**Background**

We make components on our own lines, with our own tooling, and want to add a finished article for the promotional trade: a foldable mini camera quadcopter. Companies give it away with their logo on it. The people who fly it are mostly beginners. They carry it in a pocket, fly it in a living room, and watch its picture on a phone.

**Goals**

- Folded, with any loose protection taken off, it fits in 55 × 65 × 35 mm.
- Ready to fly with its protection on, it stays within 130 × 115 × 40 mm and 35 g.
- It hovers for 0.09 h on a charge, taking about 7.5 W at 3.7 V.
- Total thrust is at least 1.5 times the weight on a half-charged battery.
- Each arm opens and folds by hand with no more than 4 N at its tip, and stays put in both places.
- When it drifts into a flat wall from any side, something other than a blade touches first, by at least 5 mm. This protection comes off without tools.
- A fixed camera looks forward and 20 to 30° down, and sends live video by Wi-Fi.
- The pilot can see which way the nose points.
- The top has a clear area of 35 × 10 mm for a logo.

**Constraints**

- We will build 200,000 a year.
- It must take a landing on one foot, counted as 5 N upward.
- It flies indoors and in still, dry air outdoors.
- It is flown from our existing 2.4 GHz handset.
- It charges from our existing 5 V USB lead, which ends in a two-pole plug of 1.25 mm pitch.
- With the craft switched off or the link lost, no propeller may turn.

---

## What the pocket and the living room ask for

The folded width of 55 mm is the hardest limit, because four motors must lie beside a body that holds a battery. Three loads follow from the brief:

- **Hover.** I allow 27.6 g for thrust, so each rotor lifts about 7 gf.
- **Landing.** 5 N under a motor 15 mm from its pivot gives 75 N mm at the pivot.
- **Arm hold.** Motor torque reaches 0.55 mN m at most, so fingers and bumps decide the detent.

## Four arms that fold toward the waist

The rotors stand 60 mm apart across and 48 mm along. Vertical pivots sit at x = ±16.3, y = ±17.9 mm. The front arms fold back 117° against the flanks. The rear arms fold forward 96° and rest just outside them. The rear motor axis then lies 20.9 mm from the centre line, and with a 4 mm pod radius the craft is 50 mm wide.

| Choice | Alternative | Why it loses |
|---|---|---|
| Both arms of a side fold to the waist | Both fold backward | The rear pod ends 38 mm behind centre and the nose is 29 mm ahead: 67 mm long against 65 |
| Vertical pivots | Fore-and-aft pivots, arms folding under | The hub ends 11.5 mm outside the pivot: 2 × (16.3 + 11.5) = 56 mm wide, and opposite feet meet under the belly |
| Sprung detent | Friction from a clamped pivot | 40 mN m on two faces of 2.1 mm mean radius, at 0.25 friction, needs 38 N held for life by creeping plastic |
| Direct drive | Geared, with a 46 mm propeller | Ideal hover power falls by a fifth, but each pod gains two wheels, a shaft and bearings, and pod width sets the folded width |

The arm is symmetrical about its own length, so one pair of mouldings serves all four corners.

## Lift from 37 mm propellers

Each rotor is a 6 × 15 mm coreless motor with the propeller pressed on its 0.8 mm shaft. The propellers leave 11 mm between front and rear discs. I estimate 9 gf for 0.34 mN m at 30,000 rpm. Thrust and torque rise with speed squared.

- **Hover:** 26,000 rpm, 0.26 mN m and 0.45 A, inside the motor's 0.3 mN m rating.
- **Full throttle, half-charged cell:** 34,500 rpm, 0.45 mN m and 12 gf. Four rotors give 48 / 27.6 = 1.7 times the weight. This is above the rated torque, so it is for bursts only.
- **Blocked:** the motor would draw 3.7 / 1.2 = 3 A. The controller limits each one to 0.9 A and stops all four after 0.3 s.

The bushes inside the motor carry the propeller. Diagonal motors turn the same way, so there are two hands of propeller.

## A pivot that clicks and takes a bad landing

Each arm's hub turns on a 3 mm post of the lower shell, between that shell and a deck above. The deck seats on a cone at the post's tip, so its screw does not clamp the arm. The arm keeps 0.05 mm at each face.

An acetal tongue, 0.9 mm thick, hangs from the deck and drops 0.3 mm into notches in the hub. On the cam it is bent 0.45 mm. At an estimated 9 N/mm that is 4 N, and about 40 mN m to leave the notch: 40 / 15 = 2.7 N at the motor. A plain strip 4.85 mm long would strain 3 × 0.9 × 0.45 / (2 × 4.85²) = 2.6 %. I widen the tongue from 1.6 to 4.6 mm at the root to lower that.

Landing stresses, against roughly 40 MPa for ABS:

- **Post, if it stood alone:** 75 N mm / 2.6 mm³ = 29 MPa.
- **Arm at its key pockets:** 5 N × 9.75 mm, shared by two channel-shaped halves, is about 22 MPa.
- **Hub eyes:** 75 / 2.5 = 30 N on each. The peak is estimated at 34 MPa and is the weakest place.

## Bumpers that lift off

Two guards each join the front and rear pods of one side, which also steadies the open arms. Their collars slide up over the feet and click over a nub. The rails reach 58.5 mm sideways and 50.1 mm fore and aft, where the blades reach 48.5 and 42.5 mm. A gap of about 76 mm stays open between the rail ends at nose and tail, and a chair leg can enter there. Closing it would tie left to right and add mass. But a finger or a face fits in as well, and meets a blade at 26,000 rpm. Before release the rails, still open in the model that follows, must be joined across nose and tail into one ring that still comes off by hand, and the added weight counted in hover time and thrust. The discs stay open above and below, so the instructions must also tell the pilot to keep fingers, hair and faces away from turning propellers.

## Battery, boards and wires in a 23 mm body

A 200 mAh pouch cell, 17 × 27 × 7 mm, lies on the belly, which is closed there, under two foam pads that leave it 1 mm to swell. The flight board lies above it, then the deck with a bought Wi-Fi video module. The camera sits behind a nose that leans 24°. Two blue lights shine through the front of the canopy.

The module gives off 3.7 × 0.25 = 0.93 W. Tape leads this into an aluminium spreader. Air enters by four belly slots and leaves by two gills at the tail. The camera shuts off after two minutes on the ground, where no air moves.

Each motor's leads pass under the can, up a rib of the pod, along the hollow arm and round the post. Folding winds 2.04 rad × 1.76 mm = 3.6 mm onto the post, out of a 5 mm slack bow. At peak the cell gives 4 × 0.9 + 0.3 = 3.9 A, through a plug that bears 4 A. With the switch off or the link lost, pull-downs hold all four motors off.

## Materials and tools at 200,000 a year

This volume pays for hardened moulds. Walls are near the thinnest that our moulds fill, and deep faces such as the pods' taper by 0.6°.

| Piece | Material | Process | What it asks of the shape |
|---|---|---|---|
| Lower shell | ABS | Injection moulding | Slides for nose and tail; conical lens seat |
| Canopy | ABS | Injection moulding | Hook grooves reached through the knuckle notches |
| Deck | Acetal | Injection moulding | Tongues and hollow lugs drawn downward |
| Arm halves | ABS | Injection moulding | Split at half height, so the lead channel is open in each |
| Propellers, guards | PP, which bends in a knock | Injection moulding | 0.75 mm blade spine; stepped parting on the guard |
| Lens ring | ABS, painted | Injection moulding | Cone left bare for glue |
| Switch slider | ABS | Injection moulding | Parted at half height |
| Flight board | FR4 | Etched, four layers | Outline follows the shell |
| Heat spreader | Aluminium 1050-H14, black anodised | Stamping | 0.1 mm strip, two bends |
| Cell pads; module tape | Foam; filled rubber | Die cutting | Flat, self-adhesive |

Bought: motors, cell, camera, video module, lights, switch, connectors and six 1.4 × 5 screws.

## Building it and opening it again

The lens ring and camera go into the nose. The cell, pads, board and slider follow from above. Each arm is closed round its motor and dropped on its post. The motors are plugged in, then the deck goes on with four screws. The video module, tape and spreader follow, and the cell is plugged in last. Canopy, propellers and guards finish it.

Lifting the canopy's tail frees its hooks and gives access to the cell's plug. Changing the cell means taking off canopy, deck and board. I accept that to keep the body narrow.

## Check against the brief

| Target | Verdict |
|---|---|
| Folded 55 × 65 × 35 mm | Met with the blades turned lengthwise: 50 × 58 × 30 |
| Ready 130 × 115 × 40 mm | Met: 117 × 100 × 35 |
| 35 g | Met: 24 g specified; 27.6 g estimated with these walls |
| Hover 0.09 h | To be tested: 0.2 Ah / (4 × 0.45 + 0.3) A = 0.095 h, so it needs about 95 % of the cell's capacity, and slightly more with the rails closed. If the cell gives less at this current, the craft must lose mass or take a larger cell |
| About 7.5 W | To be tested: 2.1 A × 3.7 V = 7.8 W at 27.6 g, plus the little that the longer rails add. 7.8 / 7.5 = 1.04 is still about the figure asked, but the propeller's torque is an estimate |
| Thrust 1.5 times weight | To be tested: 1.7 calculated |
| 4 N at the arm, which stays put | Not yet met when folded. Force to be tested: 2.7 N estimated; the acetal may relax. The folded notch leaves an arm 21° of travel, which the flank and the neighbouring arm take up only when both are folded. An arm folded alone doesn't yet stay put: the wide notch must become two, with a tongue narrow enough for each |
| Wall contact, 5 mm | Met: 7.6 mm at nose and tail, 10 mm at the sides. The guards unclip without tools, but the force this takes is to be tested |
| Camera 20 to 30° down, live video | Angle met: 24°. Link and module temperature to be tested |
| Nose visible | To be tested: the two front lights point up and ahead. If they are hidden from behind or below, the tail and belly need marks |
| Logo 35 × 10 mm | Met: 41 mm clear between windows and gills, on a crowned face |
| 5 N on one foot | To be tested: the hub eyes have the least margin |
| Indoors, and still, dry air outdoors | To be tested in flight. Slots and gills are open, so the instructions must rule out rain and wet ground |
| Handset and charging lead | Poles and pitch met: two, 1.25 mm. The lead's plug housing and polarity must still be compared with the socket. Radio to be tested |
| No rotation when off or link lost | To be tested |

The propellers hold by 0.05 mm of interference in PP, which may also relax. Pull-off force needs a test after storage.

design.py (build123d, millimetres) builds the pieces and their assembly, and ends with product, the parts list, where each made piece names the folder of its shop programs. Its other words: bodies: what moves as one, the first standing still; joins: how the copies of a body hold; joints: a tree, each at 0 in the pose drawn; after: joints that move first; holds_by: the pair that keeps a setting, or hand, or load; lifted: off the floor for this move; flexible: thin and springy; stops: copies that meet at the end of a range; followers: pushed along until they touch; cables: drawn only; order: each copy with the way it comes from, and how far; show: about six seconds of the product at work; comes_out: pulls right out; bends: pressed aside as the other moves; limbs: a latch, tab or flap that bends as part of its piece; yearly: how many are made in a year; spec: the ratings, loads, sizes and flows of such a product; drives: what moves each axis; balances: it walks, flies, swims or balances. Part 1 of 2:

FILE: design.py
from functools import cache
from math import asin, atan2, cos, degrees, hypot, radians, sin, sqrt, tan

from build123d import *


WALL, SKIN = 1.0, 0.95  # of canopy and arms, and of the lower shell: the thinnest ABS walls that the moulds fill
DRAFT = 0.6
PLAY = 0.1

# Axes
ROTOR_X, ROTOR_Y, HEIGHT = 30, 24, 30
ARM, ARM_ANGLE = 15, 24
FOLD, REAR_FOLD = 117, 96  # until the pod meets the flank; stowed, the rear pod lies just outside the front one
HINGE_X = ROTOR_X - ARM * cos(radians(ARM_ANGLE))
HINGE_Y = ROTOR_Y - ARM * sin(radians(ARM_ANGLE))
CORNERS = {"front left": (1, -1), "front right": (-1, -1), "rear left": (1, 1), "rear right": (-1, 1)}
BLADE_ANGLES = {"front left": -8, "front right": -6, "rear left": -37, "rear right": -6}

# Lower shell
BELLY_Z, SEAM_Z, BELLY_R = 7.8, 19.5, 1.0
WAIST, WAIST_Y, FLANK_R, FLANK_LEAN = 11.5, -0.5, 200, 5
SEAM_KNEE_Y, SEAM_FALL = -20.5, 15
CHIN_Y, NOSE_LEAN, NOSE_WALL, NOSE_LIP = -23.6, 24, 1.0, 0.5
TAIL_Y, TAIL_LEAN, TAIL_R = 27.4, 20, 2
FLOOR_Z = BELLY_Z + SKIN
VENT_W, VENTS = 2.8, [(-20.3, 6), (-16.1, 6), (15.6, 6), (20.6, 15)]  # y and length, ahead of the cell and behind it
BOSS_D, PIN_BOSS_D, BOSS_X, BOSS_Y, BOARD_PIN_D = 3, 2, 5.6, 17.2, 1.2
RIB, RIB_X, RIB_TOP, RIB_LEAD = 1.15, 6.5, 11.2, 0.5
CHARGE_WINDOW = (9, 4)

# Canopy rows: y; x, z and radius of the crease; z of the crown
CANOPY = [(-31, 6.7, 18.7, 1.4, 19.4), (-23, 8.4, 24.1, 1.4, 25.4), (-13, 9.2, 27.1, 1.4, 28.8), (-3, 9.4, 28.1, 1.4, 30),
          (7, 9.2, 27.9, 1.4, 29.7), (17, 8.5, 26.3, 1.8, 27.6), (29, 7.4, 22.4, 3, 23.2)]
CANOPY_TAIL_LEAN, CANOPY_LAP = 8, 0.6
GILL, GILL_PITCH, GILL_Y = (10, 2), 3.4, 22.7  # two air outlets where the top falls away to the tail
EYE_AT, EYE, EYE_TURN = (7.7, -23.7, 23.9), (3.3, 2.3), 50
HOOK_X, HOOK_Y, HOOK, HOOK_TIP_Z, HOOK_BARB = 5.9, 13, (1.4, 2), 19.5, 0.35

# Knuckles
LUG_R, LUG_LOW, LUG_TOP, LUG_LENGTH, LUG_END_X = 4.3, 15, 23.3, 18, 7.4
LUG_TOP_R, LUG_LOW_R, PIER = 2.5, 1.4, 6.2
CHAMBER_R = 3.4
POST_D, POST_TAPER, POST_BOSS_D = 3, 0.05, 4
SPIGOT_D, SPIGOT_H = 2.2, 0.75  # a cone on each post leads the deck in and centres it
SCREW_D, SCREW_HEAD, SCREW_SEAT_Z, PILOT_D = 1.4, (2.7, 1.16), 22, 1.05
SCREW_L = 5
TONGUE_R, TONGUE_T, TONGUE_NOSE, TONGUE_BLEND = 2.8, 0.9, 0.8, 0.6
TONGUE_ROOT = (2.6, 0.5, 4.6)  # face, depth of its ramps and width: it widens to its root, to spread the strain
TONGUE_LEAD, TONGUE_POCKET = 0.5, (2.2, 2.2, 0.55)  # its pointed end finds its way past the cam
DETENT, PRELOAD, RAMP = 0.3, 0.2, 55  # the pivot's play takes 0.05 of the preload
DECK_T, CARRIER, CARRIER_LEDGE = 0.8, (15.8, 21), 0.6
CLAW_W, CLAW_BARB, FENCE = 3, 0.35, (4, 0.6)  # they hold the video module

# Arms
ARM_LOW, ARM_SEAM, ARM_TOP, ARM_W = 16.6, 18.5, 20.4, 4
DRUM_R, EYE_T, CAM_H = 2.7, 1.3, 0.9
RACE_R, RACE_OPEN = 2.05, 160  # the leads' way round the post, and the angle over which it is open at the back
PIVOT_PLAY, END_PLAY = 0.05, 0.05  # on each side
DECK_Z = ARM_TOP + END_PLAY
POD_R, POD_TOP, POD_MOUTH_D, POD_WIDEST_Z = 4, 24.1, 4.6, 17
SLEEVE_Z, SHOULDER_Z = 6.9, 15.1  # the guard's collar stops at the shoulder, the lower end of the loop
STEP_R, STEP_Z, HEEL_R, HEEL_Z, TOE_R = 3.4, 6.2, 2.8, 3.2, 1.2
DUCT_R, DUCT_W, DUCT_BORE = 5, 3.35, (3.95, 1.3)
DUCT_Z = 6.5
GUTTER = [(1.7, 6.6), (3.1, 7.35), (3.9, 8.3)]  # radius and height of the floor on which the leads pass under the motor's rim
LOOP_W, LOOP_T, LOOP_SLOT, LOOP_SLIT, LOOP_LEAN = 3.7, 1.05, 1.3, 0.3, 14
LOOP_ROOT_Z, CATCH_Z, BARB, BARB_H = 22.4, 16.6, 0.45, 1.5
KEY, KEY_X = (2.4, 0.45, 0.6), 6.5  # locates one half of the arm on the other
NUB, NUB_W, NUB_CREST, NUB_LEAD, NUB_BACK = 0.3, 1.1, 0.3, 20, 20  # the guard's clip clicks over it

# Motor: coreless 0615
MOTOR_D, MOTOR_L, MOTOR_Z, SHAFT_D, SHAFT_L, END_CAP = 6, 15, 8.1, 0.8, 5, 1.8
CAN, MAGNET_R, WINDING_Z = 0.3, 2.15, 3
MOTOR_SEAT, MOTOR_GRIP, CRUSH_R, CRUSH = 2.5, 0.02, 0.4, 0.1
MOTOR_TOP = MOTOR_Z + MOTOR_L

# Propeller rows: radius, chord, blade angle, thickness, arch of the underside
BLADE = [(0.6, 2.2, 30, 0.9, 0.05), (3, 3, 30, 0.85, 0.1), (6, 4.7, 25, 0.8, 0.2), (10, 5.7, 19, 0.75, 0.28), (14, 5.3, 14, 0.75, 0.25),
         (17, 3.7, 12, 0.75, 0.15), (18.5, 1.5, 11, 0.75, 0.03)]
BLADE_Z, BLADE_T = 27, 0.7  # the thinnest PP wall that the moulds fill
BLADE_TAPER, TRAILING_EDGE = 0.35, 0.2  # the share of the chord that thins to the trailing edge
HUB_D, HUB_Z = 3.2, 24.4
HUB_BORE = (0.75, MOTOR_TOP + SHAFT_L - HUB_Z)  # 0.05 tight; the shaft's end is its stop

# Guard rows: angle round the rotor, height, width; then y and height of the dip
RAIL = [(72, 30.6, 1.2), (60, 31.5, 1.7), (48, 32.7, 2.3), (36, 33.7, 2.7), (24, 34.1, 2.8), (12, 33.6, 2.6),
        (0, 32.6, 2.2), (-12, 31.5, 1.9), (-24, 30.1, 1.8)]
DIP = [(8.8, 28.9), (4.4, 27.8), (0, 27.3)]
RAIL_R, RAIL_T, DIP_X = 26.3, 1.0, 51.2
STRUT_SPREAD, STRUT_W, STRUT_T, STRUT_BEND = 36, 1.6, 1.5, 5
STRUT = [(4.2, 14.5), (22.9, 20.1), (26.8, 31.6)]
COLLAR_Z, COLLAR_WALL, COLLAR_OVAL, CLIP_R, CLIP_W, WEB_R = 11, 0.75, 0.2, 5.3, 3.4, 6
CLIP_FACE, CLIP_POCKET = 4.15, (0.4, 1.3, 2.4)  # the face that rides over the nub, and the pocket in it that takes the nub
GRIP, GRIP_Z = (0.15, 1.6, 1.2), 12.6  # a ridge on each end of the collar, for finger and thumb

# Camera and lights
LENS_Z, RING_D, RING_PROUD, BARREL_D = 13.1, 10.4, 0.4, 6
CAMERA = (8, 3.8)
LED, LED_PITCH, LED_LEAD, LED_TILT, LED_SINK = (3, 2, 4), 2.54, 0.5, 32, 0.95
LED_FOOT = (6.4, -21.7)

# Electrics
CELL, CELL_Y, CELL_PLAY = (17, 27, 7), -1, 0.3  # a 701725 pouch, and 2 for its protection board
PAD, PAD_SQUEEZE, PAD_PITCH = (12, 3, 1.5), 0.5, 22  # on the cell's ends; between them it has 1 mm to swell
BOARD_Z, BOARD_T = FLOOR_Z + CELL[2] + PAD[2] - PAD_SQUEEZE, 0.8
BOARD_TOP = BOARD_Z + BOARD_T
BOARD_OUTLINE, BOARD_R = [(4.2, -21.2), (4.2, -24), (8.3, -24), (8.3, -14.5), (9.1, -12.5), (9.1, 12), (7.7, 14.5), (7.7, 18.6), (4.8, 20.4), (4.8, 25)], 1.2
BOARD_SCREW_HOLE, BOARD_PIN_HOLE, LED_HOLE, ANTENNA_HOLE = 1.6, 1.3, 0.9, 0.5
ACH_PITCH, ACH_L, ACH_H, ACH_SIDE = 1.2, 4.3, 1.4, 0.6  # JST ACH, 1.2 mm pitch
MOTOR_SOCKET, VIDEO_SOCKET, CELL_SOCKET_Y = (6.2, 3), (-1.3, -18.5), 15.4
CHARGE_SOCKET, CHARGE_Y, CHARGE_PITCH = (4.25, 4.2, 3.4), 22.5, 1.25  # Molex PicoBlade, two ways
SWITCH, SWITCH_Y, SWITCH_FRONT, KNOB, STROKE = (6.7, 2.6, 1.4), 22.8, 1.6, (1.3, 1.5, 0.8), 1.5  # MSK12C02
SWITCH_PEG, SWITCH_PEG_HOLE = (1.5, 0.33), 0.9
SLIDER_W, SLIDER_H, SLIDER_FLANGE, SLIDER_PROUD = 3.2, 1.7, 6.6, 1.4  # it stands so far beyond the canopy's rim
MODULE, CHIP_H, ANTENNA_FOOT = (13, 19, 0.6), 0.9, (3, -19.5)
MODULE_Z = DECK_Z + DECK_T
TAPE, TAPE_Y = (10, 12, 0.25), 1.2
SPREADER, SPREADER_T, SPREADER_BEND = (15.6, 22), 0.1, 0.3
SKIRT_X, SKIRT_L, SKIRT_H = 8.7, 16, 3.6  # the spreader's two turned-down sides
TAPE_Z = MODULE_Z + MODULE[2] + CHIP_H

UP = (Align.CENTER, Align.CENTER, Align.MIN)
DOWN = (Align.CENTER, Align.CENTER, Align.MAX)
NOSE = Plane((0, CHIN_Y - (LENS_Z - BELLY_Z) * tan(radians(NOSE_LEAN)), LENS_Z), x_dir=(1, 0, 0),
             z_dir=(0, -cos(radians(NOSE_LEAN)), -sin(radians(NOSE_LEAN))))


def level(z):
    return Plane.XY.offset(z)


def polar(r, angle):
    return r * cos(radians(angle)), r * sin(radians(angle))


def hinge(corner):
    """The frame of an open arm: origin under its pivot, x along the arm."""
    sx, sy = CORNERS[corner]
    return Location((sx * HINGE_X, sy * HINGE_Y, 0), (0, 0, 90 - sx * (90 - sy * ARM_ANGLE)))


def fold_sense(corner):
    """+1 where the arm folds anticlockwise. These corners carry the clockwise propellers."""
    return -CORNERS[corner][0] * CORNERS[corner][1]


def four(shape):
    """A feature of the front left corner, and its mirror images at the other three."""
    pair = [shape, shape.mirror(Plane.YZ)]
    return pair + [s.mirror(Plane.XZ) for s in pair]


def seam_z(y):
    return SEAM_Z - max(SEAM_KNEE_Y - y, 0) * tan(radians(SEAM_FALL))


def flank_x(y, z):
    return WAIST - FLANK_R + sqrt((FLANK_R - (SEAM_Z - z) * tan(radians(FLANK_LEAN))) ** 2 - (y - WAIST_Y) ** 2)


def tail(lean, inset):
    return Plane((0, TAIL_Y, SEAM_Z), x_dir=(1, 0, 0), z_dir=(0, *polar(1, lean))).offset(-inset)


@cache
def below_seam():
    with BuildPart() as part:
        with BuildSketch(Plane.YZ):
            Polygon((-50, -10), (50, -10), (50, SEAM_Z), (SEAM_KNEE_Y, SEAM_Z), (-50, seam_z(-50)), align=None)
        extrude(amount=50, both=True)
    return part.part


@cache
def hull(inset, nose_inset):
    """The solid form of the lower shell, carried on above the seam."""
    top, end = SEAM_Z + 3, 36
    x = lambda y: flank_x(y, top) - inset / cos(radians(FLANK_LEAN))
    with BuildPart() as part:
        with BuildSketch(level(top)):
            with BuildLine():
                for s in (1, -1):
                    ThreePointArc((s * x(-end), -end), (s * x(0), 0), (s * x(end), end))
                for y in (-end, end):
                    Line((x(y), y), (-x(y), y))
            make_face()
        extrude(amount=top - BELLY_Z - inset, dir=(0, 0, -1), taper=FLANK_LEAN)
        split(bisect_by=tail(-TAIL_LEAN, inset), keep=Keep.BOTTOM)
        fillet(part.faces().sort_by(Axis.Y)[-1].edges().sort_by(Axis.Z)[1:3], TAIL_R - inset)
        if inset < SKIN:
            fillet(part.faces().sort_by(Axis.Z)[0].edges().sort_by(Axis.Y)[1:], BELLY_R - inset)
        split(bisect_by=NOSE.offset(-nose_inset), keep=Keep.BOTTOM)
    return part.part


def canopy_section(y, crease_x, crease_z, crease_r, crown_z, slope, inset):
    """A crowned top between two creases, and slightly full sides that run on past the seam."""
    rim, crease = Vector(flank_x(y, seam_z(y)), seam_z(y)), Vector(crease_x, crease_z)
    chord = crease - rim
    fullness = min(0.6 * degrees(atan2(-chord.X, chord.Y)), 10)
    across = lambda p: (-p.X, p.Y)
    foot = rim - chord.normalized().rotate(Axis.Z, -fullness * (1 + 2.5 / chord.length)) * 2.5
    with BuildSketch(Plane.XZ.offset(-y)) as section:
        with BuildLine():
            ThreePointArc(foot, rim, crease)
            ThreePointArc(crease, (0, crown_z), across(crease))
            ThreePointArc(across(crease), across(rim), across(foot))
            Line(across(foot), foot)
        make_face()
        if inset:
            offset(amount=-inset * (hypot(1, slope) + 0.02), kind=Kind.INTERSECTION)
        fillet(section.vertices().sort_by(Axis.Y)[-2:], crease_r - inset)
    return section.sketch


@cache
def arch(inset):
    """The solid form of the canopy, carried on below the seam and past both ends."""
    slopes = [(b[4] - a[4]) / (b[0] - a[0]) for a, b in zip(CANOPY[:1] + CANOPY, CANOPY[1:] + CANOPY[-1:])]
    with BuildPart() as part:
        loft([canopy_section(*row, slope, inset) for row, slope in zip(CANOPY, slopes)])
    return part.part


@cache
def dome(inset):
    """The same, closed by the rounded tail."""
    with BuildPart() as part:
        add(arch(inset))
        split(bisect_by=tail(CANOPY_TAIL_LEAN, inset), keep=Keep.BOTTOM)
        fillet(part.faces().sort_by(Axis.Y)[-1].edges().sort_by(Axis.Z)[1:], TAIL_R - inset)
    return part.part


def lug_plan(radius):
    with BuildSketch() as plan:
        with Locations((-LUG_LENGTH / 2, 0)):
            SlotCenterToCenter(LUG_LENGTH, 2 * radius)
    return plan.sketch


@cache
def upper_lug(grow, low, end_x):
    """The rounded top of the front left knuckle, from the height low up."""
    with BuildPart() as part:
        extrude(hinge("front left") * level(low).location * lug_plan(LUG_R + grow), LUG_TOP + grow - low)
        fillet(part.edges().group_by(Axis.Z)[-1], LUG_TOP_R + grow)
        split(bisect_by=Plane.YZ.offset(end_x))
    return part.part


@cache
def chamber():
    """The room that the front left arm swings in. Its outer side wall is the stop of the open arm."""
    reach, back, side = LUG_R + 2, 12, LUG_R - WALL
    with BuildPart() as part:
        with BuildSketch(level(ARM_LOW - END_PLAY)):
            Circle(CHAMBER_R)
            Polygon((-back, -side), (0, -side), (0, -ARM_W / 2), (reach, -ARM_W / 2), (reach, reach),
                    (-PIER, reach), (-PIER, side), (-back, side), align=None)
        extrude(amount=DECK_Z - ARM_LOW + END_PLAY)
        with Locations((PLAY - TONGUE_R - TONGUE_POCKET[0] / 2, 0, ARM_LOW - END_PLAY)):
            Box(*TONGUE_POCKET, align=DOWN)
    return hinge("front left") * part.part


@cache
def lower_lug():
    with BuildPart() as part:
        extrude(hinge("front left") * level(SEAM_Z).location * lug_plan(LUG_R), SEAM_Z - LUG_LOW, dir=(0, 0, -1), taper=DRAFT)
        fillet(part.edges().group_by(Axis.Z)[0], LUG_LOW_R)
        split(bisect_by=Plane.YZ.offset(LUG_END_X))
    return part.part


def post_r(z):
    return POST_D / 2 - POST_TAPER * (z - ARM_LOW) / (DECK_Z - ARM_LOW)


def corner_points(x, y):
    return [(sx * x, sy * y) for sx, sy in CORNERS.values()]


BOARD_SCREWS = [(BOSS_X, -BOSS_Y), (-BOSS_X, BOSS_Y)]
BOARD_PINS = [(-BOSS_X, -BOSS_Y), (BOSS_X, BOSS_Y)]


def ring_r(height):
    return RING_D / 2 + height * tan(radians(NOSE_LEAN + 2))


@cache
def lens_seat():
    """The countersunk seat of the lens ring. Its cone lets a level slide draw out of the leaning nose."""
    with BuildPart() as part:
        with Locations(NOSE.offset(-NOSE_WALL - PLAY)):
            Cone(ring_r(-NOSE_WALL - PLAY) + 0.02, ring_r(PLAY) + 0.02, NOSE_WALL + 2 * PLAY, align=UP)
    return part.part


@cache
def switch_slot():
    with BuildPart() as part:
        with Locations((0, TAIL_Y, BOARD_TOP + PLAY)):
            Box(SLIDER_W + STROKE, 5, 4, align=UP)
    return part.part


@cache
def charge_window():
    with BuildPart() as part:
        with Locations((0, TAIL_Y, BOARD_Z - 2 * PLAY)):
            Box(CHARGE_WINDOW[0], 8, CHARGE_WINDOW[1], align=DOWN)
    return part.part


def board_boss(diameter):
    r, high = diameter / 2, BOARD_Z - FLOOR_Z
    with BuildPart() as boss:
        with BuildSketch(Plane.XZ) as section:
            Polygon((0, -PLAY), (r + WALL / 2, -PLAY), (r + WALL / 2, 0), (r + PLAY, 0), (r, high), (0, high), align=None)
            fillet(section.vertices().group_by(Axis.Y)[1].sort_by(Axis.X)[0], 0.3)
        revolve(axis=Axis.Z)
    return boss.part


def make_lower_shell():
    bay = CELL[1] / 2 + CELL_PLAY
    lip = arch(PLAY / 2).split(NOSE, Keep.BOTTOM).split(NOSE.offset(-NOSE_LIP)) - below_seam()
    cheek = arch(CANOPY_LAP + PLAY / 2).split(NOSE.offset(-NOSE_LIP), Keep.BOTTOM).split(NOSE.offset(-NOSE_WALL)) - below_seam()
    with BuildPart() as ribs:
        with BuildSketch(level(FLOOR_Z)):
            with Locations(*[(x, CELL_Y + y) for x, y in corner_points((RIB_X + WAIST) / 2, bay + RIB / 2)]):
                Rectangle(WAIST - RIB_X, RIB)
            with Locations(*[(s * (CAMERA[0] / 2 + PLAY / 2 + RIB / 2), CHIN_Y - 1.5) for s in (1, -1)]):
                Rectangle(RIB, 8)
        extrude(amount=RIB_TOP - FLOOR_Z, taper=DRAFT)
        chamfer(ribs.edges().group_by(Axis.Z)[-1].filter_by(Axis.X).sort_by(lambda e: abs(e.center().Y - CELL_Y))[:4], RIB_LEAD)
        add(hull(WALL / 2 - PLAY, NOSE_WALL - 2 * PLAY), mode=Mode.INTERSECT)
    with BuildPart() as post:
        with BuildSketch(Plane.XZ):
            foot, top = ARM_LOW - END_PLAY, DECK_Z + SPIGOT_H
            Polygon((0, foot), (post_r(foot), foot), (post_r(DECK_Z), DECK_Z), (SPIGOT_D / 2, top), (0, top), align=None)
        revolve(axis=Axis.Z)
    bosses = [(board_boss(BOSS_D), BOARD_SCREWS), (board_boss(PIN_BOSS_D), BOARD_PINS)]
    with BuildPart() as part:
        add(hull(0, 0))
        add(below_seam(), mode=Mode.INTERSECT)
        add(four(lower_lug()))
        add(hull(SKIN, NOSE_WALL), mode=Mode.SUBTRACT)
        add(four(chamber()), mode=Mode.SUBTRACT)
        add([lip, cheek, ribs.part])
        with Locations(*corner_points(HINGE_X, HINGE_Y)):
            add(post.part)
        with Locations(level(DECK_Z + SPIGOT_H)), Locations(*corner_points(HINGE_X, HINGE_Y)):
            CounterSinkHole(PILOT_D / 2, SCREW_D / 2 - 0.05, SCREW_L - 0.1, 90)
        for boss, places in bosses:
            with Locations(level(FLOOR_Z)), Locations(*places):
                add(boss)
        with Locations(level(BOARD_Z)):
            with Locations(*BOARD_PINS):
                Cone(BOARD_PIN_D / 2, BOARD_PIN_D / 2 - PLAY, BOARD_T + 0.3, align=UP)
            with Locations(*BOARD_SCREWS):
                CounterSinkHole(PILOT_D / 2, SCREW_D / 2 - 0.05, SCREW_L, 90)
        # openings; the floor under the cell is closed
        with BuildSketch(level(BELLY_Z)):
            for y, length in VENTS:
                with Locations((0, y)):
                    SlotOverall(length, VENT_W)
        extrude(amount=SKIN, mode=Mode.SUBTRACT)
        add([lens_seat(), switch_slot(), charge_window()], mode=Mode.SUBTRACT)
    return part.part


def tongue_plan(radius, face=TONGUE_NOSE, flank=2 * DETENT, width=None, thickness=TONGUE_T):
    """A section of the detent tongue, and of the notches that it drops into: a flat face between two ramps."""
    half = width / 2 if width else face / 2 + flank / tan(radians(RAMP))
    side = [(-radius, face / 2), (-radius - flank, half), (-radius - thickness, half)]
    with BuildSketch() as plan:
        Polygon(*side, *[(x, -y) for x, y in side[::-1]], align=None)
    return plan.sketch


def tongue_root(grow=0):
    face, flank, width = TONGUE_ROOT
    return tongue_plan(TONGUE_R - 0.02 - grow, face + grow, flank + grow / 2, width + 2 * grow, TONGUE_T + 0.04 + 2 * grow)


def make_deck():
    roof, seat = LUG_TOP - DECK_T, MODULE[0] / 2 + PLAY / 2
    pivot = hinge("front left")
    hollow = upper_lug(-DECK_T, SEAM_Z, LUG_END_X + DECK_T)
    skirt = upper_lug(0, SEAM_Z, LUG_END_X).split(Plane.YZ.offset(WAIST - 1.5)).split(level(DECK_Z), Keep.BOTTOM) - chamber()
    sections = {ARM_LOW - TONGUE_LEAD: tongue_plan(TONGUE_R + TONGUE_LEAD, flank=PLAY, thickness=TONGUE_T - TONGUE_LEAD),
                **{z: tongue_plan(TONGUE_R) for z in (ARM_LOW, ARM_LOW + CAM_H + PLAY)},
                **{roof - TONGUE_BLEND * (1 - sin(radians(a))): tongue_root(TONGUE_BLEND * (1 - cos(radians(a)))) for a in (0, 25, 50)},
                roof + PLAY: tongue_root(TONGUE_BLEND)}
    with BuildPart() as quarter:
        add([upper_lug(0, DECK_Z, LUG_END_X), skirt])
        with BuildSketch(level(DECK_Z)):
            Polygon((0, 0), (0, -CARRIER[1] / 2), (HOOK_X, -CARRIER[1] / 2), (HOOK_X, -HOOK_Y - HOOK[1]),
                    (CARRIER[0] / 2, -HOOK_Y - HOOK[1]), (CARRIER[0] / 2, 0), align=None)
            RectangleRounded(MODULE[0] - 2 * CARRIER_LEDGE, MODULE[1] - 2 * CARRIER_LEDGE, 1, mode=Mode.SUBTRACT)
            Rectangle(2 * seat, CLAW_W + 2 * PLAY, mode=Mode.SUBTRACT)
        extrude(amount=DECK_T)
        add(hollow, mode=Mode.SUBTRACT)
        loft([pivot * Pos(0, 0, z) * Face(plan.wire()) for z, plan in sections.items()], ruled=True)
        with Locations(pivot):
            with Locations((0, 0, DECK_Z)):
                Cylinder(POST_BOSS_D / 2, roof - DECK_Z, align=UP)
                Cone(post_r(DECK_Z) + 0.01, SPIGOT_D / 2 + 0.01, SPIGOT_H, align=UP, mode=Mode.SUBTRACT)
            with Locations((0, 0, LUG_TOP)):
                CounterBoreHole(SCREW_D / 2 + PLAY / 2, SCREW_HEAD[0] / 2 + PLAY, LUG_TOP - SCREW_SEAT_Z, LUG_TOP - DECK_Z)
        # the video module lies between two fences, and under two claws whose rails spring aside
        with Locations((0, -MODULE[1] / 2 - PLAY, MODULE_Z)):
            Box(FENCE[0] / 2, DECK_T, FENCE[1], align=(Align.MIN, Align.MAX, Align.MIN))
        with BuildSketch(Plane.XZ):
            with Locations((seat, MODULE_Z)):
                catch, top = MODULE[2] + PLAY / 2, MODULE[2] + CHIP_H
                Polygon((0, 0), (DECK_T, 0), (DECK_T, top), (PLAY, top), (-CLAW_BARB, catch + PLAY), (-CLAW_BARB, catch), (0, catch), align=None)
        extrude(amount=CLAW_W / 2)
    with BuildPart() as part:
        add(four(quarter.part))
    return part.part


@cache
def hook_groove():
    """The groove in the front left hook that takes the deck's edge. It runs out through the knuckle's notch.

    Its lower flank slopes at 45 degrees: it draws the canopy down, and lets go when a fingernail lifts the tail.
    """
    x, top, ramp = HOOK_X - PLAY / 2, DECK_Z + DECK_T + 2 * PLAY, HOOK_BARB + PLAY
    with BuildPart() as part:
        with BuildSketch(Plane.XZ.offset(HOOK_Y)):
            Polygon((x, DECK_Z + PLAY / 2), (HOOK_X + ramp, DECK_Z - ramp), (3 * WAIST, DECK_Z - ramp), (3 * WAIST, top), (x, top), align=None)
        extrude(amount=HOOK[1] / 2 + 1.5 * PLAY, both=True)
    return part.part


@cache
def knuckle_notch():
    return upper_lug(PLAY, LUG_LOW, LUG_END_X - PLAY)


def make_canopy():
    face = HOOK_X + HOOK_BARB
    rebate = arch(CANOPY_LAP).split(NOSE.offset(-NOSE_WALL - PLAY / 2))  # laps over the nose's rim
    with BuildPart() as hook:
        with BuildSketch(level(HOOK_TIP_Z)):
            with Locations((face - HOOK[0] / 2, -HOOK_Y)):
                Rectangle(*HOOK)
        extrude(amount=HEIGHT - HOOK_TIP_Z, taper=-DRAFT)
        with BuildSketch(Plane.XZ.offset(HOOK_Y)):
            Polygon((HOOK_X - PLAY, HOOK_TIP_Z), (face + PLAY, HOOK_TIP_Z), (face + PLAY, DECK_Z - HOOK_BARB), align=None)
        extrude(amount=HOOK[1], both=True, mode=Mode.SUBTRACT)
        add(hook_groove(), mode=Mode.SUBTRACT)
    with BuildPart() as hooks:
        add(four(hook.part))
        add(arch(WALL / 3), mode=Mode.INTERSECT)
    with BuildPart() as part:
        add(dome(0))
        add(dome(WALL), mode=Mode.SUBTRACT)
        add(below_seam(), mode=Mode.SUBTRACT)
        split(bisect_by=NOSE.offset(-NOSE_LIP - PLAY / 2), keep=Keep.BOTTOM)
        add([rebate, *four(knuckle_notch())], mode=Mode.SUBTRACT)
        add(hooks.part)
        # light windows and air outlets
        with BuildSketch(level(BOARD_Z)):
            with Locations(*[Location((s * EYE_AT[0], EYE_AT[1]), s * EYE_TURN) for s in (1, -1)]):
                RectangleRounded(*EYE, 0.2)
            with Locations((0, GILL_Y)), GridLocations(0, GILL_PITCH, 1, 2):
                SlotOverall(*GILL)
        extrude(amount=HEIGHT - BOARD_Z, mode=Mode.SUBTRACT)
    return part.part


POD = Axis((ARM, 0, 0), (0, 0, 1))


def pod_r(z):
    """The pod is widest at its parting line, and tapers both ways."""
    return POD_R + 0.02 - abs(z - POD_WIDEST_Z) * tan(radians(DRAFT))


def arm_plan():
    """The beam and its drum."""
    with BuildSketch() as plan:
        Rectangle(ARM, ARM_W, align=(Align.MIN, Align.CENTER))
        Circle(DRUM_R)
    return plan.sketch


@cache
def channel():
    """The leads' way through both halves of the arm: along the beam, round the post between the two eyes, and out at the drum's back."""
    width, start = ARM_W - 2 * WALL, DRUM_R + 1
    with BuildPart() as part:
        with Locations((start, 0, ARM_LOW + WALL)):
            Box(ARM - DUCT_R + 1.5 * WALL - start, width, ARM_TOP - ARM_LOW - 2 * WALL, align=(Align.MIN, Align.CENTER, Align.MIN))
        with BuildSketch(level(ARM_LOW + EYE_T)) as race:
            Circle(RACE_R)
            Rectangle(start, width, align=(Align.MIN, Align.CENTER))
            fillet(race.vertices().group_by(Axis.X)[-2], 0.6)
            x, y = polar(2 * DRUM_R, 180 - RACE_OPEN / 2)
            Polygon((0, 0), (x, y), (-2 * DRUM_R, y), (-2 * DRUM_R, -y), (x, -y), align=None)
        extrude(amount=ARM_TOP - ARM_LOW - 2 * EYE_T)
    return part.part


def gutter(grow=0):
    """The leads' way from the hollow under the motor to the duct."""
    floor = [(ARM - r - grow, z - grow) for r, z in GUTTER]
    with BuildPart() as part:
        with BuildSketch(Plane.XZ):
            Polygon(*floor, (floor[-1][0], MOTOR_Z + 1), (ARM, MOTOR_Z + 1), (ARM, floor[0][1]), align=None)
        extrude(amount=DUCT_BORE[1] / 2 - PLAY / 2 + grow, both=True)
    return part.part


def duct_plan(reach, width, radius):
    """The rib on the inner side of the pod that the motor's leads climb in."""
    with BuildSketch() as plan:
        with Locations((ARM - reach / 2, 0)):
            RectangleRounded(reach, width, radius)
    return plan.sketch


def arm_keys(play):
    """Two keys on the inner edges of the channel's walls; with play, their pockets."""
    length, width, depth = KEY
    with BuildPart() as part:
        with BuildSketch(level(ARM_SEAM)):
            with Locations(*[(KEY_X, s * (ARM_W / 2 - WALL + width / 2)) for s in (1, -1)]):
                Rectangle(length + 2 * play, width + 2 * play)
        extrude(amount=depth + 2 * play, dir=(0, 0, -1), taper=3)
    return part.part


def nub_profile():
    """Radius and height: a shallow ramp on, the crest, and the back on which the clip's ledge rests."""
    ledge, crest, foot = COLLAR_Z + CLIP_POCKET[2], CLIP_FACE + NUB, POD_R - 0.2
    top = ledge - NUB / tan(radians(NUB_BACK))
    return [(foot, top - NUB_CREST - (crest - foot) / tan(radians(NUB_LEAD))), (crest, top - NUB_CREST), (crest, top),
            (foot, top + (crest - foot) / tan(radians(NUB_BACK)))]


def make_lower_arm():
    keys = arm_keys(PLAY / 2)
    with BuildPart() as part:
        with BuildSketch(Plane.XZ) as pod:
            with Locations((ARM, 0)):
                Polygon((0, 0), (TOE_R - 0.03, 0), (TOE_R + 0.03, HEEL_Z), (HEEL_R - 0.05, HEEL_Z), (HEEL_R, STEP_Z), (STEP_R - 0.02, STEP_Z),
                        (STEP_R, SLEEVE_Z), *[(pod_r(z), z) for z in (SLEEVE_Z, POD_WIDEST_Z, ARM_SEAM)], (0, ARM_SEAM), align=None)
            for z, radius in ((0, 0.9), (HEEL_Z, 1.2), (STEP_Z, 0.4), (SLEEVE_Z, 0.4)):
                fillet(pod.vertices().filter_by(lambda v: abs(v.Y - z) < 0.01).sort_by(Axis.X)[-1], radius)
        revolve(axis=POD)
        with BuildPart() as duct:
            extrude(level(ARM_LOW) * duct_plan(DUCT_R, DUCT_W, 1), ARM_LOW - DUCT_Z, dir=(0, 0, -1), taper=DRAFT)
            fillet(duct.edges().group_by(Axis.Z)[0], 0.9)
        extrude(level(ARM_LOW) * arm_plan(), ARM_SEAM - ARM_LOW)
        # detent cam. The open arm's notch is relieved at its floor, so that the tongue wedges between its ramps;
        # folding either way, a wide one spans both stowed places
        with BuildSketch(level(ARM_LOW)):
            Circle(TONGUE_R + PRELOAD + DETENT)
            add(tongue_plan(TONGUE_R, TONGUE_NOSE - 2 * PRELOAD / tan(radians(RAMP)), 2 * DETENT + PRELOAD), mode=Mode.SUBTRACT)
            for angle in [s * a for s in (1, -1) for a in (REAR_FOLD, (REAR_FOLD + FOLD) / 2, FOLD)]:
                add(tongue_plan(TONGUE_R + PRELOAD), rotation=angle, mode=Mode.SUBTRACT)
        extrude(amount=CAM_H)
        # barb for the upper half
        with BuildSketch(Plane.XZ):
            with Locations((ARM + POD_R, CATCH_Z)):
                Polygon((-0.3, 0), (BARB, 0), (BARB, 0.3), (0, BARB_H), (-0.3, BARB_H), align=None)
        extrude(amount=LOOP_SLOT / 2 - PLAY, both=True)
        # nub for the guard
        with BuildSketch(Plane.XZ):
            with Locations((ARM, 0)):
                Polygon(*nub_profile(), align=None)
        extrude(amount=NUB_W / 2, both=True)
        # motor seat, 6 mm can
        with BuildSketch(Plane.XZ):
            with Locations((ARM, 0)):
                Polygon((0, HEEL_Z + WALL), (HEEL_R - WALL - 0.6, HEEL_Z + WALL), (HEEL_R - WALL - 0.08, HEEL_Z + WALL + 0.6), (HEEL_R - WALL, SLEEVE_Z),
                        (STEP_R - WALL, MOTOR_Z - 0.3), (STEP_R - WALL, MOTOR_Z), (MOTOR_D / 2 - MOTOR_GRIP, MOTOR_Z),
                        (MOTOR_D / 2 - MOTOR_GRIP, MOTOR_Z + MOTOR_SEAT), (MOTOR_D / 2 + 0.07, ARM_SEAM - 0.3),
                        (MOTOR_D / 2 + 0.2, ARM_SEAM), (0, ARM_SEAM), align=None)
        revolve(axis=POD, mode=Mode.SUBTRACT)
        with Locations((ARM, 0, MOTOR_Z)), PolarLocations(MOTOR_D / 2 - CRUSH + CRUSH_R, 4, 45):
            Cone(CRUSH_R, CRUSH_R / 2, ARM_SEAM - MOTOR_Z - 1, align=UP)  # crush ribs keep the can from turning
        extrude(level(MOTOR_Z) * duct_plan(*DUCT_BORE, 0.3), ARM_SEAM - MOTOR_Z, taper=-DRAFT, mode=Mode.SUBTRACT)
        add([gutter(), channel(), keys], mode=Mode.SUBTRACT)
        with Locations(Plane((0, 0, ARM_LOW), z_dir=(0, 0, -1))):
            CounterSinkHole(post_r(ARM_LOW + EYE_T / 2) + PIVOT_PLAY, POST_D / 2 + 2 * PLAY, EYE_T)
    return part.part


def make_upper_arm():
    knee, top = ARM_SEAM + PLAY, POD_TOP - 0.4
    sunk = lambda z: -(z - knee) * tan(radians(LOOP_LEAN))
    with BuildPart() as part:
        with Locations((ARM, 0, ARM_SEAM)):
            Cone(pod_r(ARM_SEAM), pod_r(POD_TOP), POD_TOP - ARM_SEAM, align=UP)
        fillet(part.edges().group_by(Axis.Z)[-1], 0.3)
        with BuildPart() as duct:
            extrude(level(ARM_SEAM) * duct_plan(DUCT_R + PLAY, DUCT_W + PLAY, 0.6), POD_TOP - PLAY - ARM_SEAM, taper=DRAFT)
            fillet(duct.edges().group_by(Axis.Z)[-1], 0.3)
        extrude(level(ARM_SEAM) * arm_plan(), ARM_TOP - ARM_SEAM)
        extrude(level(ARM_SEAM) * duct_plan(*DUCT_BORE, 0.3), MOTOR_TOP - WALL - ARM_SEAM, taper=DRAFT, mode=Mode.SUBTRACT)
        # the wall is open round the loop, so that its legs can spring
        with Locations((ARM + POD_R, 0, ARM_SEAM)):
            Box(POD_R + WALL, LOOP_W + 2 * LOOP_SLIT, LOOP_ROOT_Z - ARM_SEAM, align=UP, mode=Mode.SUBTRACT)
        with BuildPart():
            with BuildSketch(Plane.XZ):
                with Locations((ARM + POD_R + PLAY / 2, 0)):
                    Polygon((0, SHOULDER_Z), (LOOP_T, SHOULDER_Z), (LOOP_T, knee + 0.3), (LOOP_T + sunk(top - 0.3), top), (-1.5 * WALL, top),
                            (-1.5 * WALL, LOOP_ROOT_Z), (sunk(LOOP_ROOT_Z), LOOP_ROOT_Z), (0, knee), align=None)
            extrude(amount=LOOP_W / 2, both=True)
            with Locations((ARM + POD_R, 0, CATCH_Z - PLAY)):
                Box(4 * WALL, LOOP_SLOT, POD_TOP - CATCH_Z, align=UP, mode=Mode.SUBTRACT)
        # motor seat, 6 mm can
        with BuildSketch(Plane.XZ):
            with Locations((ARM, 0)):
                Polygon((0, ARM_SEAM), (MOTOR_D / 2 + 0.2, ARM_SEAM), (MOTOR_D / 2 + 0.05, ARM_SEAM + 0.3), (MOTOR_D / 2, MOTOR_TOP + PLAY),
                        (POD_MOUTH_D / 2, MOTOR_TOP + PLAY), (POD_MOUTH_D / 2, POD_TOP), (0, POD_TOP), align=None)
        revolve(axis=POD, mode=Mode.SUBTRACT)
        add(channel(), mode=Mode.SUBTRACT)
        add(arm_keys(0))
        with Locations(Plane((0, 0, ARM_TOP - EYE_T), z_dir=(0, 0, -1))):
            CounterSinkHole(post_r(ARM_TOP - EYE_T / 2) + PIVOT_PLAY, POST_D / 2 + 2 * PLAY, EYE_T)
    return part.part


def blade_plane(radius, angle, sense):
    """x runs along the chord; the higher edge leads."""
    return Plane(Plane.YZ.offset(radius) * Location((0, BLADE_Z), sense * angle))


def blade_section(radius, chord, angle, thickness, camber, sense):
    """An undercambered aerofoil with a round nose, whose back falls away to a fine trailing edge."""
    nose, r = sense * chord / 2, BLADE_T / 2
    front, shoulder = nose - sense * r, -nose * (1 - 2 * BLADE_TAPER)
    back = [(x, camber * (1 - (x / nose) ** 2) + thickness - r) for x in (nose / 5, shoulder)]
    with BuildSketch(blade_plane(radius, angle, sense)) as section:
        with BuildLine():
            ThreePointArc((-nose, -r), (0, camber - r), (front, -r))
            ThreePointArc((front, -r), (nose, 0), (front, r))
            Spline((front, r), *back, (-nose, TRAILING_EDGE - r))
            Line((-nose, TRAILING_EDGE - r), (-nose, -r))
        make_face()
    return section.sketch


def propeller(sense):
    """sense 1 lifts when it turns anticlockwise, seen from above."""
    r = HUB_D / 2
    with BuildPart() as blade:
        loft([blade_section(*row, sense) for row in BLADE])
    with BuildPart() as part:
        with BuildSketch(Plane.XZ):
            with BuildLine():
                Polyline((0, HEIGHT), (0, HUB_Z), (r - 0.1, HUB_Z), (r, BLADE_Z - 1.3), (r, HEIGHT - r))
                RadiusArc((r, HEIGHT - r), (0, HEIGHT), -r)
            make_face()
        revolve(axis=Axis.Z)
        with PolarLocations(0, 2):
            add(blade.part)
        with Locations(Plane((0, 0, HUB_Z), z_dir=(0, 0, -1))):
            CounterSinkHole(HUB_BORE[0] / 2, SHAFT_D / 2 + 0.2, HUB_BORE[1], 60)  # press fit on a 0.8 mm shaft
    return part.part


def make_propeller_a():
    return propeller(-1)


def make_propeller_b():
    return propeller(1)


def rail_strip(margin=0):
    """The rail's middle surface, between its inner and outer edge: an arc round each rotor, and the dip that joins them."""
    half = [(Vector(*polar(RAIL_R, angle), z) + (0, ROTOR_Y, 0), angle, width) for angle, z, width in RAIL]
    inner = DIP_X - ROTOR_X
    radius = (inner ** 2 + ROTOR_Y ** 2 - RAIL_R ** 2) / (2 * (RAIL_R - inner))
    half += [(Vector(inner + radius - sqrt(radius ** 2 - y ** 2), y, z), -degrees(asin(y / radius)), RAIL[-1][2]) for y, z in DIP]
    whole = half + [(Vector(p.X, -p.Y, p.Z), -angle, width) for p, angle, width in half[-2::-1]]
    with BuildLine():
        inside = Spline(*[p - polar(margin, angle) for p, angle, _ in whole])
        outside = Spline(*[p + polar(width + margin, angle) for p, angle, width in whole])
    return Face.make_surface_from_curves(inside.edge(), outside.edge())


GUARD_COLLAR = Location((0, ROTOR_Y, 0), (0, 0, ARM_ANGLE))


def make_guard():
    with BuildPart() as strut:
        with BuildLine(Plane.XZ) as spine:
            FilletPolyline(*STRUT, radius=STRUT_BEND)
        with BuildSketch(Plane(spine.wire() @ 0, x_dir=(spine.wire() % 0).cross(Vector(0, 1, 0)), z_dir=spine.wire() % 0)):
            Ellipse(STRUT_T / 2, STRUT_W / 2)
        sweep(path=spine.wire())
    with BuildPart() as bore:
        with BuildSketch(Plane.XZ):
            Polygon((0, COLLAR_Z), *[(pod_r(z) - 0.02, z) for z in (COLLAR_Z, SHOULDER_Z - 0.4)], (POD_R + 2 * PLAY, SHOULDER_Z + PLAY),
                    (POD_R + 2 * PLAY, ARM_LOW), (0, ARM_LOW), align=None)
        revolve(axis=Axis.Z)
    with BuildPart() as collar:
        with BuildSketch(level(SHOULDER_Z)):
            with Locations((CLIP_R / 2, 0)):
                RectangleRounded(CLIP_R, CLIP_W, 0.7)
        extrude(amount=SHOULDER_Z - COLLAR_Z, dir=(0, 0, -1), taper=DRAFT)
        extrude(Pos(-ARM, 0, SHOULDER_Z) * duct_plan(DUCT_R + PLAY + COLLAR_WALL, DUCT_W + 2 * (PLAY + COLLAR_WALL), 1 + COLLAR_WALL),
                SHOULDER_Z - COLLAR_Z, dir=(0, 0, -1), taper=DRAFT)
        with Locations((0, 0, COLLAR_Z)), GridLocations(0, 2 * COLLAR_OVAL, 1, 2):
            Cone(pod_r(COLLAR_Z) + COLLAR_WALL, pod_r(SHOULDER_Z) + COLLAR_WALL, SHOULDER_Z - COLLAR_Z, align=UP)
        with BuildSketch(level(SHOULDER_Z)):
            Polygon((0, 0), polar(POD_R, -80), polar(WEB_R, -STRUT_SPREAD - 8), polar(WEB_R, STRUT_SPREAD + 8), polar(POD_R, 80), align=None)
            with Locations((WEB_R / 2 - 0.2, 0)):
                RectangleRounded(WEB_R - 0.4, CLIP_W + 2, 1)
        extrude(amount=-WALL)
        with PolarLocations(0, 2, -STRUT_SPREAD, 2 * STRUT_SPREAD, endpoint=True):
            add(strut.part)
        # the bore is wider across, so that the collar can spring oval as its clip rides over the nub
        with GridLocations(0, 2 * COLLAR_OVAL, 1, 2):
            add(bore.part, mode=Mode.SUBTRACT)
        extrude(Pos(-ARM, 0, COLLAR_Z) * duct_plan(DUCT_R + PLAY / 2, DUCT_W + PLAY, 1), SHOULDER_Z - COLLAR_Z, taper=-DRAFT, mode=Mode.SUBTRACT)
        with BuildSketch(level(COLLAR_Z)):
            RectangleRounded(CLIP_FACE, CLIP_W - 2 * WALL, 0.3, align=(Align.MIN, Align.CENTER))
        extrude(amount=SHOULDER_Z - COLLAR_Z, taper=-DRAFT, mode=Mode.SUBTRACT)
        with Locations((CLIP_FACE, 0, COLLAR_Z)):
            Box(2 * CLIP_POCKET[0], *CLIP_POCKET[1:], align=UP, mode=Mode.SUBTRACT)
        with BuildSketch(Plane.XZ):
            for side, reach in ((1, CLIP_R), (-1, DUCT_R + PLAY + COLLAR_WALL)):
                root = side * (reach - PLAY)
                with BuildLine():
                    ridge = ThreePointArc((root, GRIP_Z - GRIP[2] / 2), (side * (reach + GRIP[0]), GRIP_Z), (root, GRIP_Z + GRIP[2] / 2))
                    Line(ridge @ 1, ridge @ 0)
                make_face()
        extrude(amount=GRIP[1] / 2, both=True)
    with BuildPart() as part:
        extrude(Pos(0, 0, -RAIL_T / 2) * rail_strip(), RAIL_T, dir=(0, 0, 1))
        add([GUARD_COLLAR * collar.part, (GUARD_COLLAR * collar.part).mirror(Plane.XZ)])
    return part.part


def make_lens_ring():
    """Its z axis looks out of the nose, whose face is at z = 0."""
    front, bore = RING_PROUD, BARREL_D / 2 + 0.03
    with BuildPart() as part:
        with BuildSketch(Plane.XZ) as ring:
            Polygon((bore, -NOSE_WALL), (ring_r(-NOSE_WALL), -NOSE_WALL), (RING_D / 2, 0), (RING_D / 2, front), (bore, front), align=None)
            chamfer(ring.vertices().group_by(Axis.Y)[-1], 0.1)
            with Locations((RING_D / 2 - 0.6, front)):
                Circle(0.12, mode=Mode.SUBTRACT)
        revolve(axis=Axis.Z)
    return part.part


def make_camera():
    """Bought. Same frame as the lens ring."""
    side, depth = CAMERA
    with BuildPart() as part:
        with BuildSketch(level(-NOSE_WALL)):
            RectangleRounded(side, side, 0.5)
        extrude(amount=-depth)
        with Locations((0, 0, -NOSE_WALL)):
            Cylinder(BARREL_D / 2, NOSE_WALL + 0.2, align=UP)
        with Locations((0, 0, 0.2)):
            Cone(0.8, 1.4, 0.5, align=DOWN, mode=Mode.SUBTRACT)
            with PolarLocations(BARREL_D / 2, 4, 45):
                Cylinder(0.45, 0.4, align=DOWN, mode=Mode.SUBTRACT)
        with Locations((0, 0, -1.1)):
            Sphere(1.1)
    return part.part


def make_motor_case():
    """Bought: steel can, fixed magnet, two bushes, and the end cap, from whose face the leads come."""
    r, bore = MOTOR_D / 2, SHAFT_D / 2 + 0.02
    with BuildPart() as part:
        with BuildSketch(Plane.XZ):
            Polygon((0, 0), (r - 0.2, 0), (r, 0.2), (r, MOTOR_L - 0.2), (r - 0.2, MOTOR_L), (1, MOTOR_L), (1, MOTOR_L + 0.3), (bore, MOTOR_L + 0.3),
                    (bore, WINDING_Z + 1), (MAGNET_R, WINDING_Z + 1), (MAGNET_R, MOTOR_L - 0.8), (r - CAN, MOTOR_L - 0.8),
                    (r - CAN, END_CAP + 0.3), (0, END_CAP + 0.3), align=None)
        revolve(axis=Axis.Z)
    return part.part


def make_motor_rotor():
    """Bought with the case: shaft, commutator disc and the ironless winding cup."""
    inner, outer, r = MAGNET_R + PLAY, MOTOR_D / 2 - CAN - PLAY, SHAFT_D / 2
    with BuildPart() as part:
        with BuildSketch(Plane.XZ):
            Polygon((0, END_CAP + 0.3), (r, END_CAP + 0.3), (r, WINDING_Z), (outer, WINDING_Z), (outer, MOTOR_L - 1.2), (inner, MOTOR_L - 1.2),
                    (inner, WINDING_Z + 0.8), (r, WINDING_Z + 0.8), (r, MOTOR_L + SHAFT_L - 0.1), (r - 0.1, MOTOR_L + SHAFT_L),
                    (0, MOTOR_L + SHAFT_L), align=None)
        revolve(axis=Axis.Z)
    return part.part


def make_cell():
    with BuildPart() as part:
        Box(*CELL, align=UP)
        fillet(part.edges().filter_by(Axis.Y), 1.5)
    return part.part


def strip(size):
    with BuildPart() as part:
        with BuildSketch():
            RectangleRounded(size[0], size[1], 1)
        extrude(amount=size[2])
    return part.part


def make_cell_pad():
    return strip(PAD)


def make_module_tape():
    return strip(TAPE)


def make_heat_spreader():
    """It lies on the video module's chips, z = 0, and reaches down on both sides of the deck."""
    with BuildPart() as part:
        with BuildSketch(Plane.XZ) as section:
            Polygon((-SKIRT_X, SPREADER_T - SKIRT_H), (SKIRT_X, SPREADER_T - SKIRT_H), (SKIRT_X, SPREADER_T), (-SKIRT_X, SPREADER_T), align=None)
            fillet(section.vertices().group_by(Axis.Y)[-1], SPREADER_BEND + SPREADER_T)
            with Locations((0, -SKIRT_H)):
                RectangleRounded(2 * (SKIRT_X - SPREADER_T), 2 * SKIRT_H, SPREADER_BEND, mode=Mode.SUBTRACT)
        extrude(amount=SKIRT_L / 2, both=True)
        with BuildSketch():
            RectangleRounded(*SPREADER, 1)
        extrude(amount=SPREADER_T)
    return part.part


def make_switch_case():
    """Bought. Its origin is its footprint's; two pegs take the finger's load into the board."""
    with BuildPart() as part:
        with Locations((0, SWITCH_FRONT, 0)):
            Box(*SWITCH, align=(Align.CENTER, Align.MAX, Align.MIN))
        with Locations((0, SWITCH_FRONT, SWITCH[2] / 2)):
            Box(KNOB[0] + STROKE, 2, KNOB[2] + PLAY, mode=Mode.SUBTRACT)
        with Locations((0, SWITCH_PEG[1], 0)), GridLocations(2 * SWITCH_PEG[0], 0, 2, 1):
            Cylinder(SWITCH_PEG_HOLE / 2 - PLAY / 2, 0.5, align=DOWN)
    return part.part


def make_switch_knob():
    """Bought with the case, and in its frame."""
    with BuildPart() as part:
        with Locations((0, SWITCH_FRONT + KNOB[1], SWITCH[2] / 2)):
            Box(KNOB[0], KNOB[1] + 1 - PLAY / 2, KNOB[2], align=(Align.CENTER, Align.MAX, Align.CENTER))
    return part.part


def make_slider():
    """The power switch's cap, in the switch's frame. Its fork takes the knob, and its flange runs behind the tail's wall."""
    back, tip = SWITCH_FRONT + PLAY, TAIL_Y + SLIDER_PROUD - SWITCH_Y
    with BuildPart() as part:
        with BuildSketch(level(2 * PLAY)) as plan:
            with Locations((0, back)):
                Rectangle(SLIDER_W, tip - back, align=(Align.CENTER, Align.MIN))
                Rectangle(SLIDER_FLANGE, WALL, align=(Align.CENTER, Align.MIN))
            fillet(plan.vertices().group_by(Axis.Y)[-1], 0.4)
            with Locations((0, SWITCH_FRONT)):
                Rectangle(KNOB[0] + PLAY, 2 * (KNOB[1] + PLAY), mode=Mode.SUBTRACT)
            with Locations((0, tip)), GridLocations(SLIDER_W / 3, 0, 2, 1):
                Circle(0.25, mode=Mode.SUBTRACT)
        extrude(amount=SLIDER_H)
        chamfer(part.edges().group_by(Axis.Z)[0].filter_by(Axis.Y).sort_by(lambda e: abs(e.center().X))[:2], 0.3)
    return part.part

def led_face(side):
    """The lit face of the LED on that side, x along its longer edge."""
    x, y = polar(1, EYE_TURN)
    out, up = polar(1, 90 - LED_TILT)
    axis = Vector(side * y * out, -x * out, up)
    return Plane(Vector(side * EYE_AT[0], EYE_AT[1], EYE_AT[2] - LED_SINK), x_dir=(side * x, y, 0), z_dir=axis)


def led_holes(side):
    """Where the cathode and the anode enter the board."""
    return [(side * (LED_FOOT[0] + x), LED_FOOT[1] + y) for x, y in (polar(s * LED_PITCH / 2, EYE_TURN) for s in (-1, 1))]


def led(side):
    face = led_face(side)
    with BuildPart() as part:
        with BuildSketch(face):
            RectangleRounded(LED[0], LED[1], 0.2)
        extrude(amount=-LED[2])
        for s, (x, y) in zip((-1, 1), led_holes(side)):
            root, knee = (face.from_local_coords((s * (LED_PITCH / 2 - PLAY), 0, z - LED[2])) for z in (0.3, -0.6))
            with BuildLine() as lead:
                FilletPolyline((x, y, BOARD_Z - 0.5), (x, y, BOARD_TOP + 0.6), knee, root, radius=0.5)
            with BuildSketch(Plane((x, y, BOARD_Z - 0.5))):
                Circle(LED_LEAD / 2)
            sweep(path=lead.wire())
    return part.part


def make_left_light():
    return led(1)


def make_right_light():
    return led(-1)


def board_outline():
    return BOARD_OUTLINE + [(-x, y) for x, y in BOARD_OUTLINE[::-1]]


def make_flight_board():
    with BuildPart() as part:
        with BuildSketch() as plan:
            Polygon(*board_outline(), align=None)
            fillet(plan.vertices(), BOARD_R)
            for d, places in ((BOARD_SCREW_HOLE, BOARD_SCREWS), (BOARD_PIN_HOLE, BOARD_PINS),
                              (LED_HOLE, led_holes(1) + led_holes(-1)), (ANTENNA_HOLE, [ANTENNA_FOOT]),
                              (SWITCH_PEG_HOLE, [(s * SWITCH_PEG[0], SWITCH_Y + SWITCH_PEG[1]) for s in (1, -1)])):
                with Locations(*places):
                    Circle(d / 2, mode=Mode.SUBTRACT)
        extrude(amount=BOARD_T)
    return part.part


def make_video_module():
    """Bought: board, video processor, Wi-Fi chip, memory and the ribbon's connector."""
    with BuildPart() as part:
        with BuildSketch():
            RectangleRounded(MODULE[0], MODULE[1], 1)
        extrude(amount=MODULE[2])
        for x, y, size in ((-2, -1.5, (6, 6, CHIP_H)), (2.5, 5, (4, 4, CHIP_H)), (4, -1.5, (3, 4, 0.7)), (-3.5, 4.5, (3.2, 2.5, 0.7)), (0, -7.5, (7, 3, 1))):
            with Locations((x, y, MODULE[2])):
                Box(*size, align=UP)
    return part.part


def plug(ways, grow=0):
    """JST ACH housing. It is pressed in from above and its leads leave toward -y; one ear is the key."""
    width = ways * ACH_PITCH + 0.6
    with BuildPart() as part:
        with Locations((0, -ACH_L / 2, 0.25)):
            Box(width + 2 * grow, ACH_L - ACH_SIDE - PLAY + grow, ACH_H - 0.25, align=(Align.CENTER, Align.MIN, Align.MIN))
        with Locations((width / 2, 0, 0.25)):
            Box(0.5 + 2 * grow, 0.8 + 2 * grow, ACH_H - 0.25, align=UP)
    return part.part


def socket(ways):
    with BuildPart() as part:
        Box(ways * ACH_PITCH + 0.6 + 2 * ACH_SIDE, ACH_L, ACH_H, align=UP)
        add(plug(ways, -0.01), mode=Mode.SUBTRACT)
    return part.part


def make_motor_socket():
    return socket(2)


def make_motor_plug():
    return plug(2)


def make_video_socket():
    return socket(3)


def make_video_plug():
    return plug(3)


def make_cell_socket():
    return socket(4)


def make_cell_plug():
    return plug(4)


def make_charge_socket():
    """Bought. It hangs under the board, with its origin at its footprint's and its mouth toward +y."""
    width, depth, height = CHARGE_SOCKET
    mouth = 2.6
    with BuildPart() as part:
        with Locations((0, mouth - depth / 2, 0)):
            Box(*CHARGE_SOCKET, align=DOWN)
            Box(width + 3.4, 2.6, 2.2, align=DOWN)
        with Locations((0, mouth, -height / 2)):
            Box(width - 1, depth - 1.2, height - 1.1, align=(Align.CENTER, Align.MAX, Align.CENTER), mode=Mode.SUBTRACT)
            with Locations((0, -0.6, 0)), GridLocations(CHARGE_PITCH, 0, 2, 1):
                Box(0.3, depth - 1.5, 0.6, align=(Align.CENTER, Align.MAX, Align.CENTER))
    return part.part


def make_screw():
    """Pan head, cross recess, cuts its own thread."""
    d, h = SCREW_HEAD
    with BuildPart() as part:
        Cylinder(d / 2, h, align=UP)
        fillet(part.edges().sort_by(Axis.Z)[-1], 0.5)
        Cylinder(SCREW_D / 2, SCREW_L - 1.1, align=DOWN)
        with Locations((0, 0, 1.1 - SCREW_L)):
            Cone(0.15, SCREW_D / 2, 1.1, align=DOWN)
        with Locations((0, 0, h)), PolarLocations(0, 2, 0, 180):
            Box(1.5, 0.35, 0.5, align=DOWN, mode=Mode.SUBTRACT)
    return part.part


def motor_at(corner):
    return hinge(corner) * Location((ARM, 0, MOTOR_Z))


def rotor_xy(corner):
    return CORNERS[corner][0] * ROTOR_X, CORNERS[corner][1] * ROTOR_Y


def motor_socket_at(corner):
    sx, sy = CORNERS[corner]
    return Location((sx * MOTOR_SOCKET[0], sy * MOTOR_SOCKET[1], BOARD_TOP), (0, 0, 90 + 90 * sy))


VIDEO_SOCKET_AT = Location((*VIDEO_SOCKET, BOARD_TOP), (0, 0, 180))
CELL_SOCKET_AT = Location((0, CELL_SOCKET_Y, BOARD_TOP), (0, 0, 180))
SWITCHED_ON = Location((STROKE / 2, SWITCH_Y, BOARD_TOP))

if __name__ == "__main__":
    lower_arm, upper_arm, guard = make_lower_arm(), make_upper_arm(), make_guard()
    motor_case, motor_rotor = make_motor_case(), make_motor_rotor()
    propeller_a, propeller_b = make_propeller_a(), make_propeller_b()
    motor_socket, motor_plug = make_motor_socket(), make_motor_plug()
    screw, cell_pad = make_screw(), make_cell_pad()
    screws = [hinge(c) * Location((0, 0, SCREW_SEAT_Z)) for c in CORNERS] + [Location((x, y, BOARD_TOP)) for x, y in BOARD_SCREWS]
    blades = {c: Location((*rotor_xy(c), 0), (0, 0, BLADE_ANGLES[c])) for c in CORNERS}
    assembly = Compound(children=[
        Location() * make_lower_shell(),  # Lower shell-1
        Location() * make_deck(),  # Deck-1
        Location() * make_canopy(),  # Canopy-1
        *[hinge(c) * lower_arm for c in CORNERS],  # Lower arm
        *[hinge(c) * upper_arm for c in CORNERS],  # Upper arm
        *[motor_at(c) * motor_case for c in CORNERS],  # Motor case
        *[motor_at(c) * motor_rotor for c in CORNERS],  # Motor rotor
        *[blades[c] * propeller_a for c in CORNERS if fold_sense(c) > 0],  # Propeller A
        *[blades[c] * propeller_b for c in CORNERS if fold_sense(c) < 0],  # Propeller B
        Location((ROTOR_X, 0, 0)) * guard,  # Guard-1
        Location((-ROTOR_X, 0, 0), (0, 0, 180)) * guard,  # Guard-2
        NOSE.location * make_lens_ring(),  # Lens ring-1
        NOSE.location * make_camera(),  # Camera-1
        Location((0, CELL_Y, FLOOR_Z)) * make_cell(),  # Cell-1
        *[Location((0, CELL_Y + s * PAD_PITCH / 2, FLOOR_Z + CELL[2])) * cell_pad for s in (-1, 1)],  # Cell pad
        Location((0, 0, BOARD_Z)) * make_flight_board(),  # Flight board-1
        Location() * make_left_light(),  # Left light-1
        Location() * make_right_light(),  # Right light-1
        *[motor_socket_at(c) * motor_socket for c in CORNERS],  # Motor socket
        *[motor_socket_at(c) * motor_plug for c in CORNERS],  # Motor plug
        VIDEO_SOCKET_AT * make_video_socket(),  # Video socket-1
        VIDEO_SOCKET_AT * make_video_plug(),  # Video plug-1
        CELL_SOCKET_AT * make_cell_socket(),  # Cell socket-1
        CELL_SOCKET_AT * make_cell_plug(),  # Cell plug-1
        Location((0, CHARGE_Y, BOARD_Z)) * make_charge_socket(),  # Charge socket-1
        Location((0, SWITCH_Y, BOARD_TOP)) * make_switch_case(),  # Switch case-1
        SWITCHED_ON * make_switch_knob(),  # Switch knob-1
        SWITCHED_ON * make_slider(),  # Slider-1
        Location((0, 0, MODULE_Z)) * make_video_module(),  # Video module-1
        Location((0, TAPE_Y, TAPE_Z)) * make_module_tape(),  # Module tape-1
        Location((0, 0, TAPE_Z + TAPE[2])) * make_heat_spreader(),  # Heat spreader-1
        *[place * screw for place in screws],  # Screw
    ])


MOTOR_WIRE, CELL_WIRE, ANTENNA_WIRE, RIBBON_T = 0.5, 0.6, 0.6, 0.2
PLUG_MOUTH = (-ACH_L / 2, 0.8)
GUARD_OFF = 36
BLADES_ASIDE, BLADES_STOWED = -18, 9
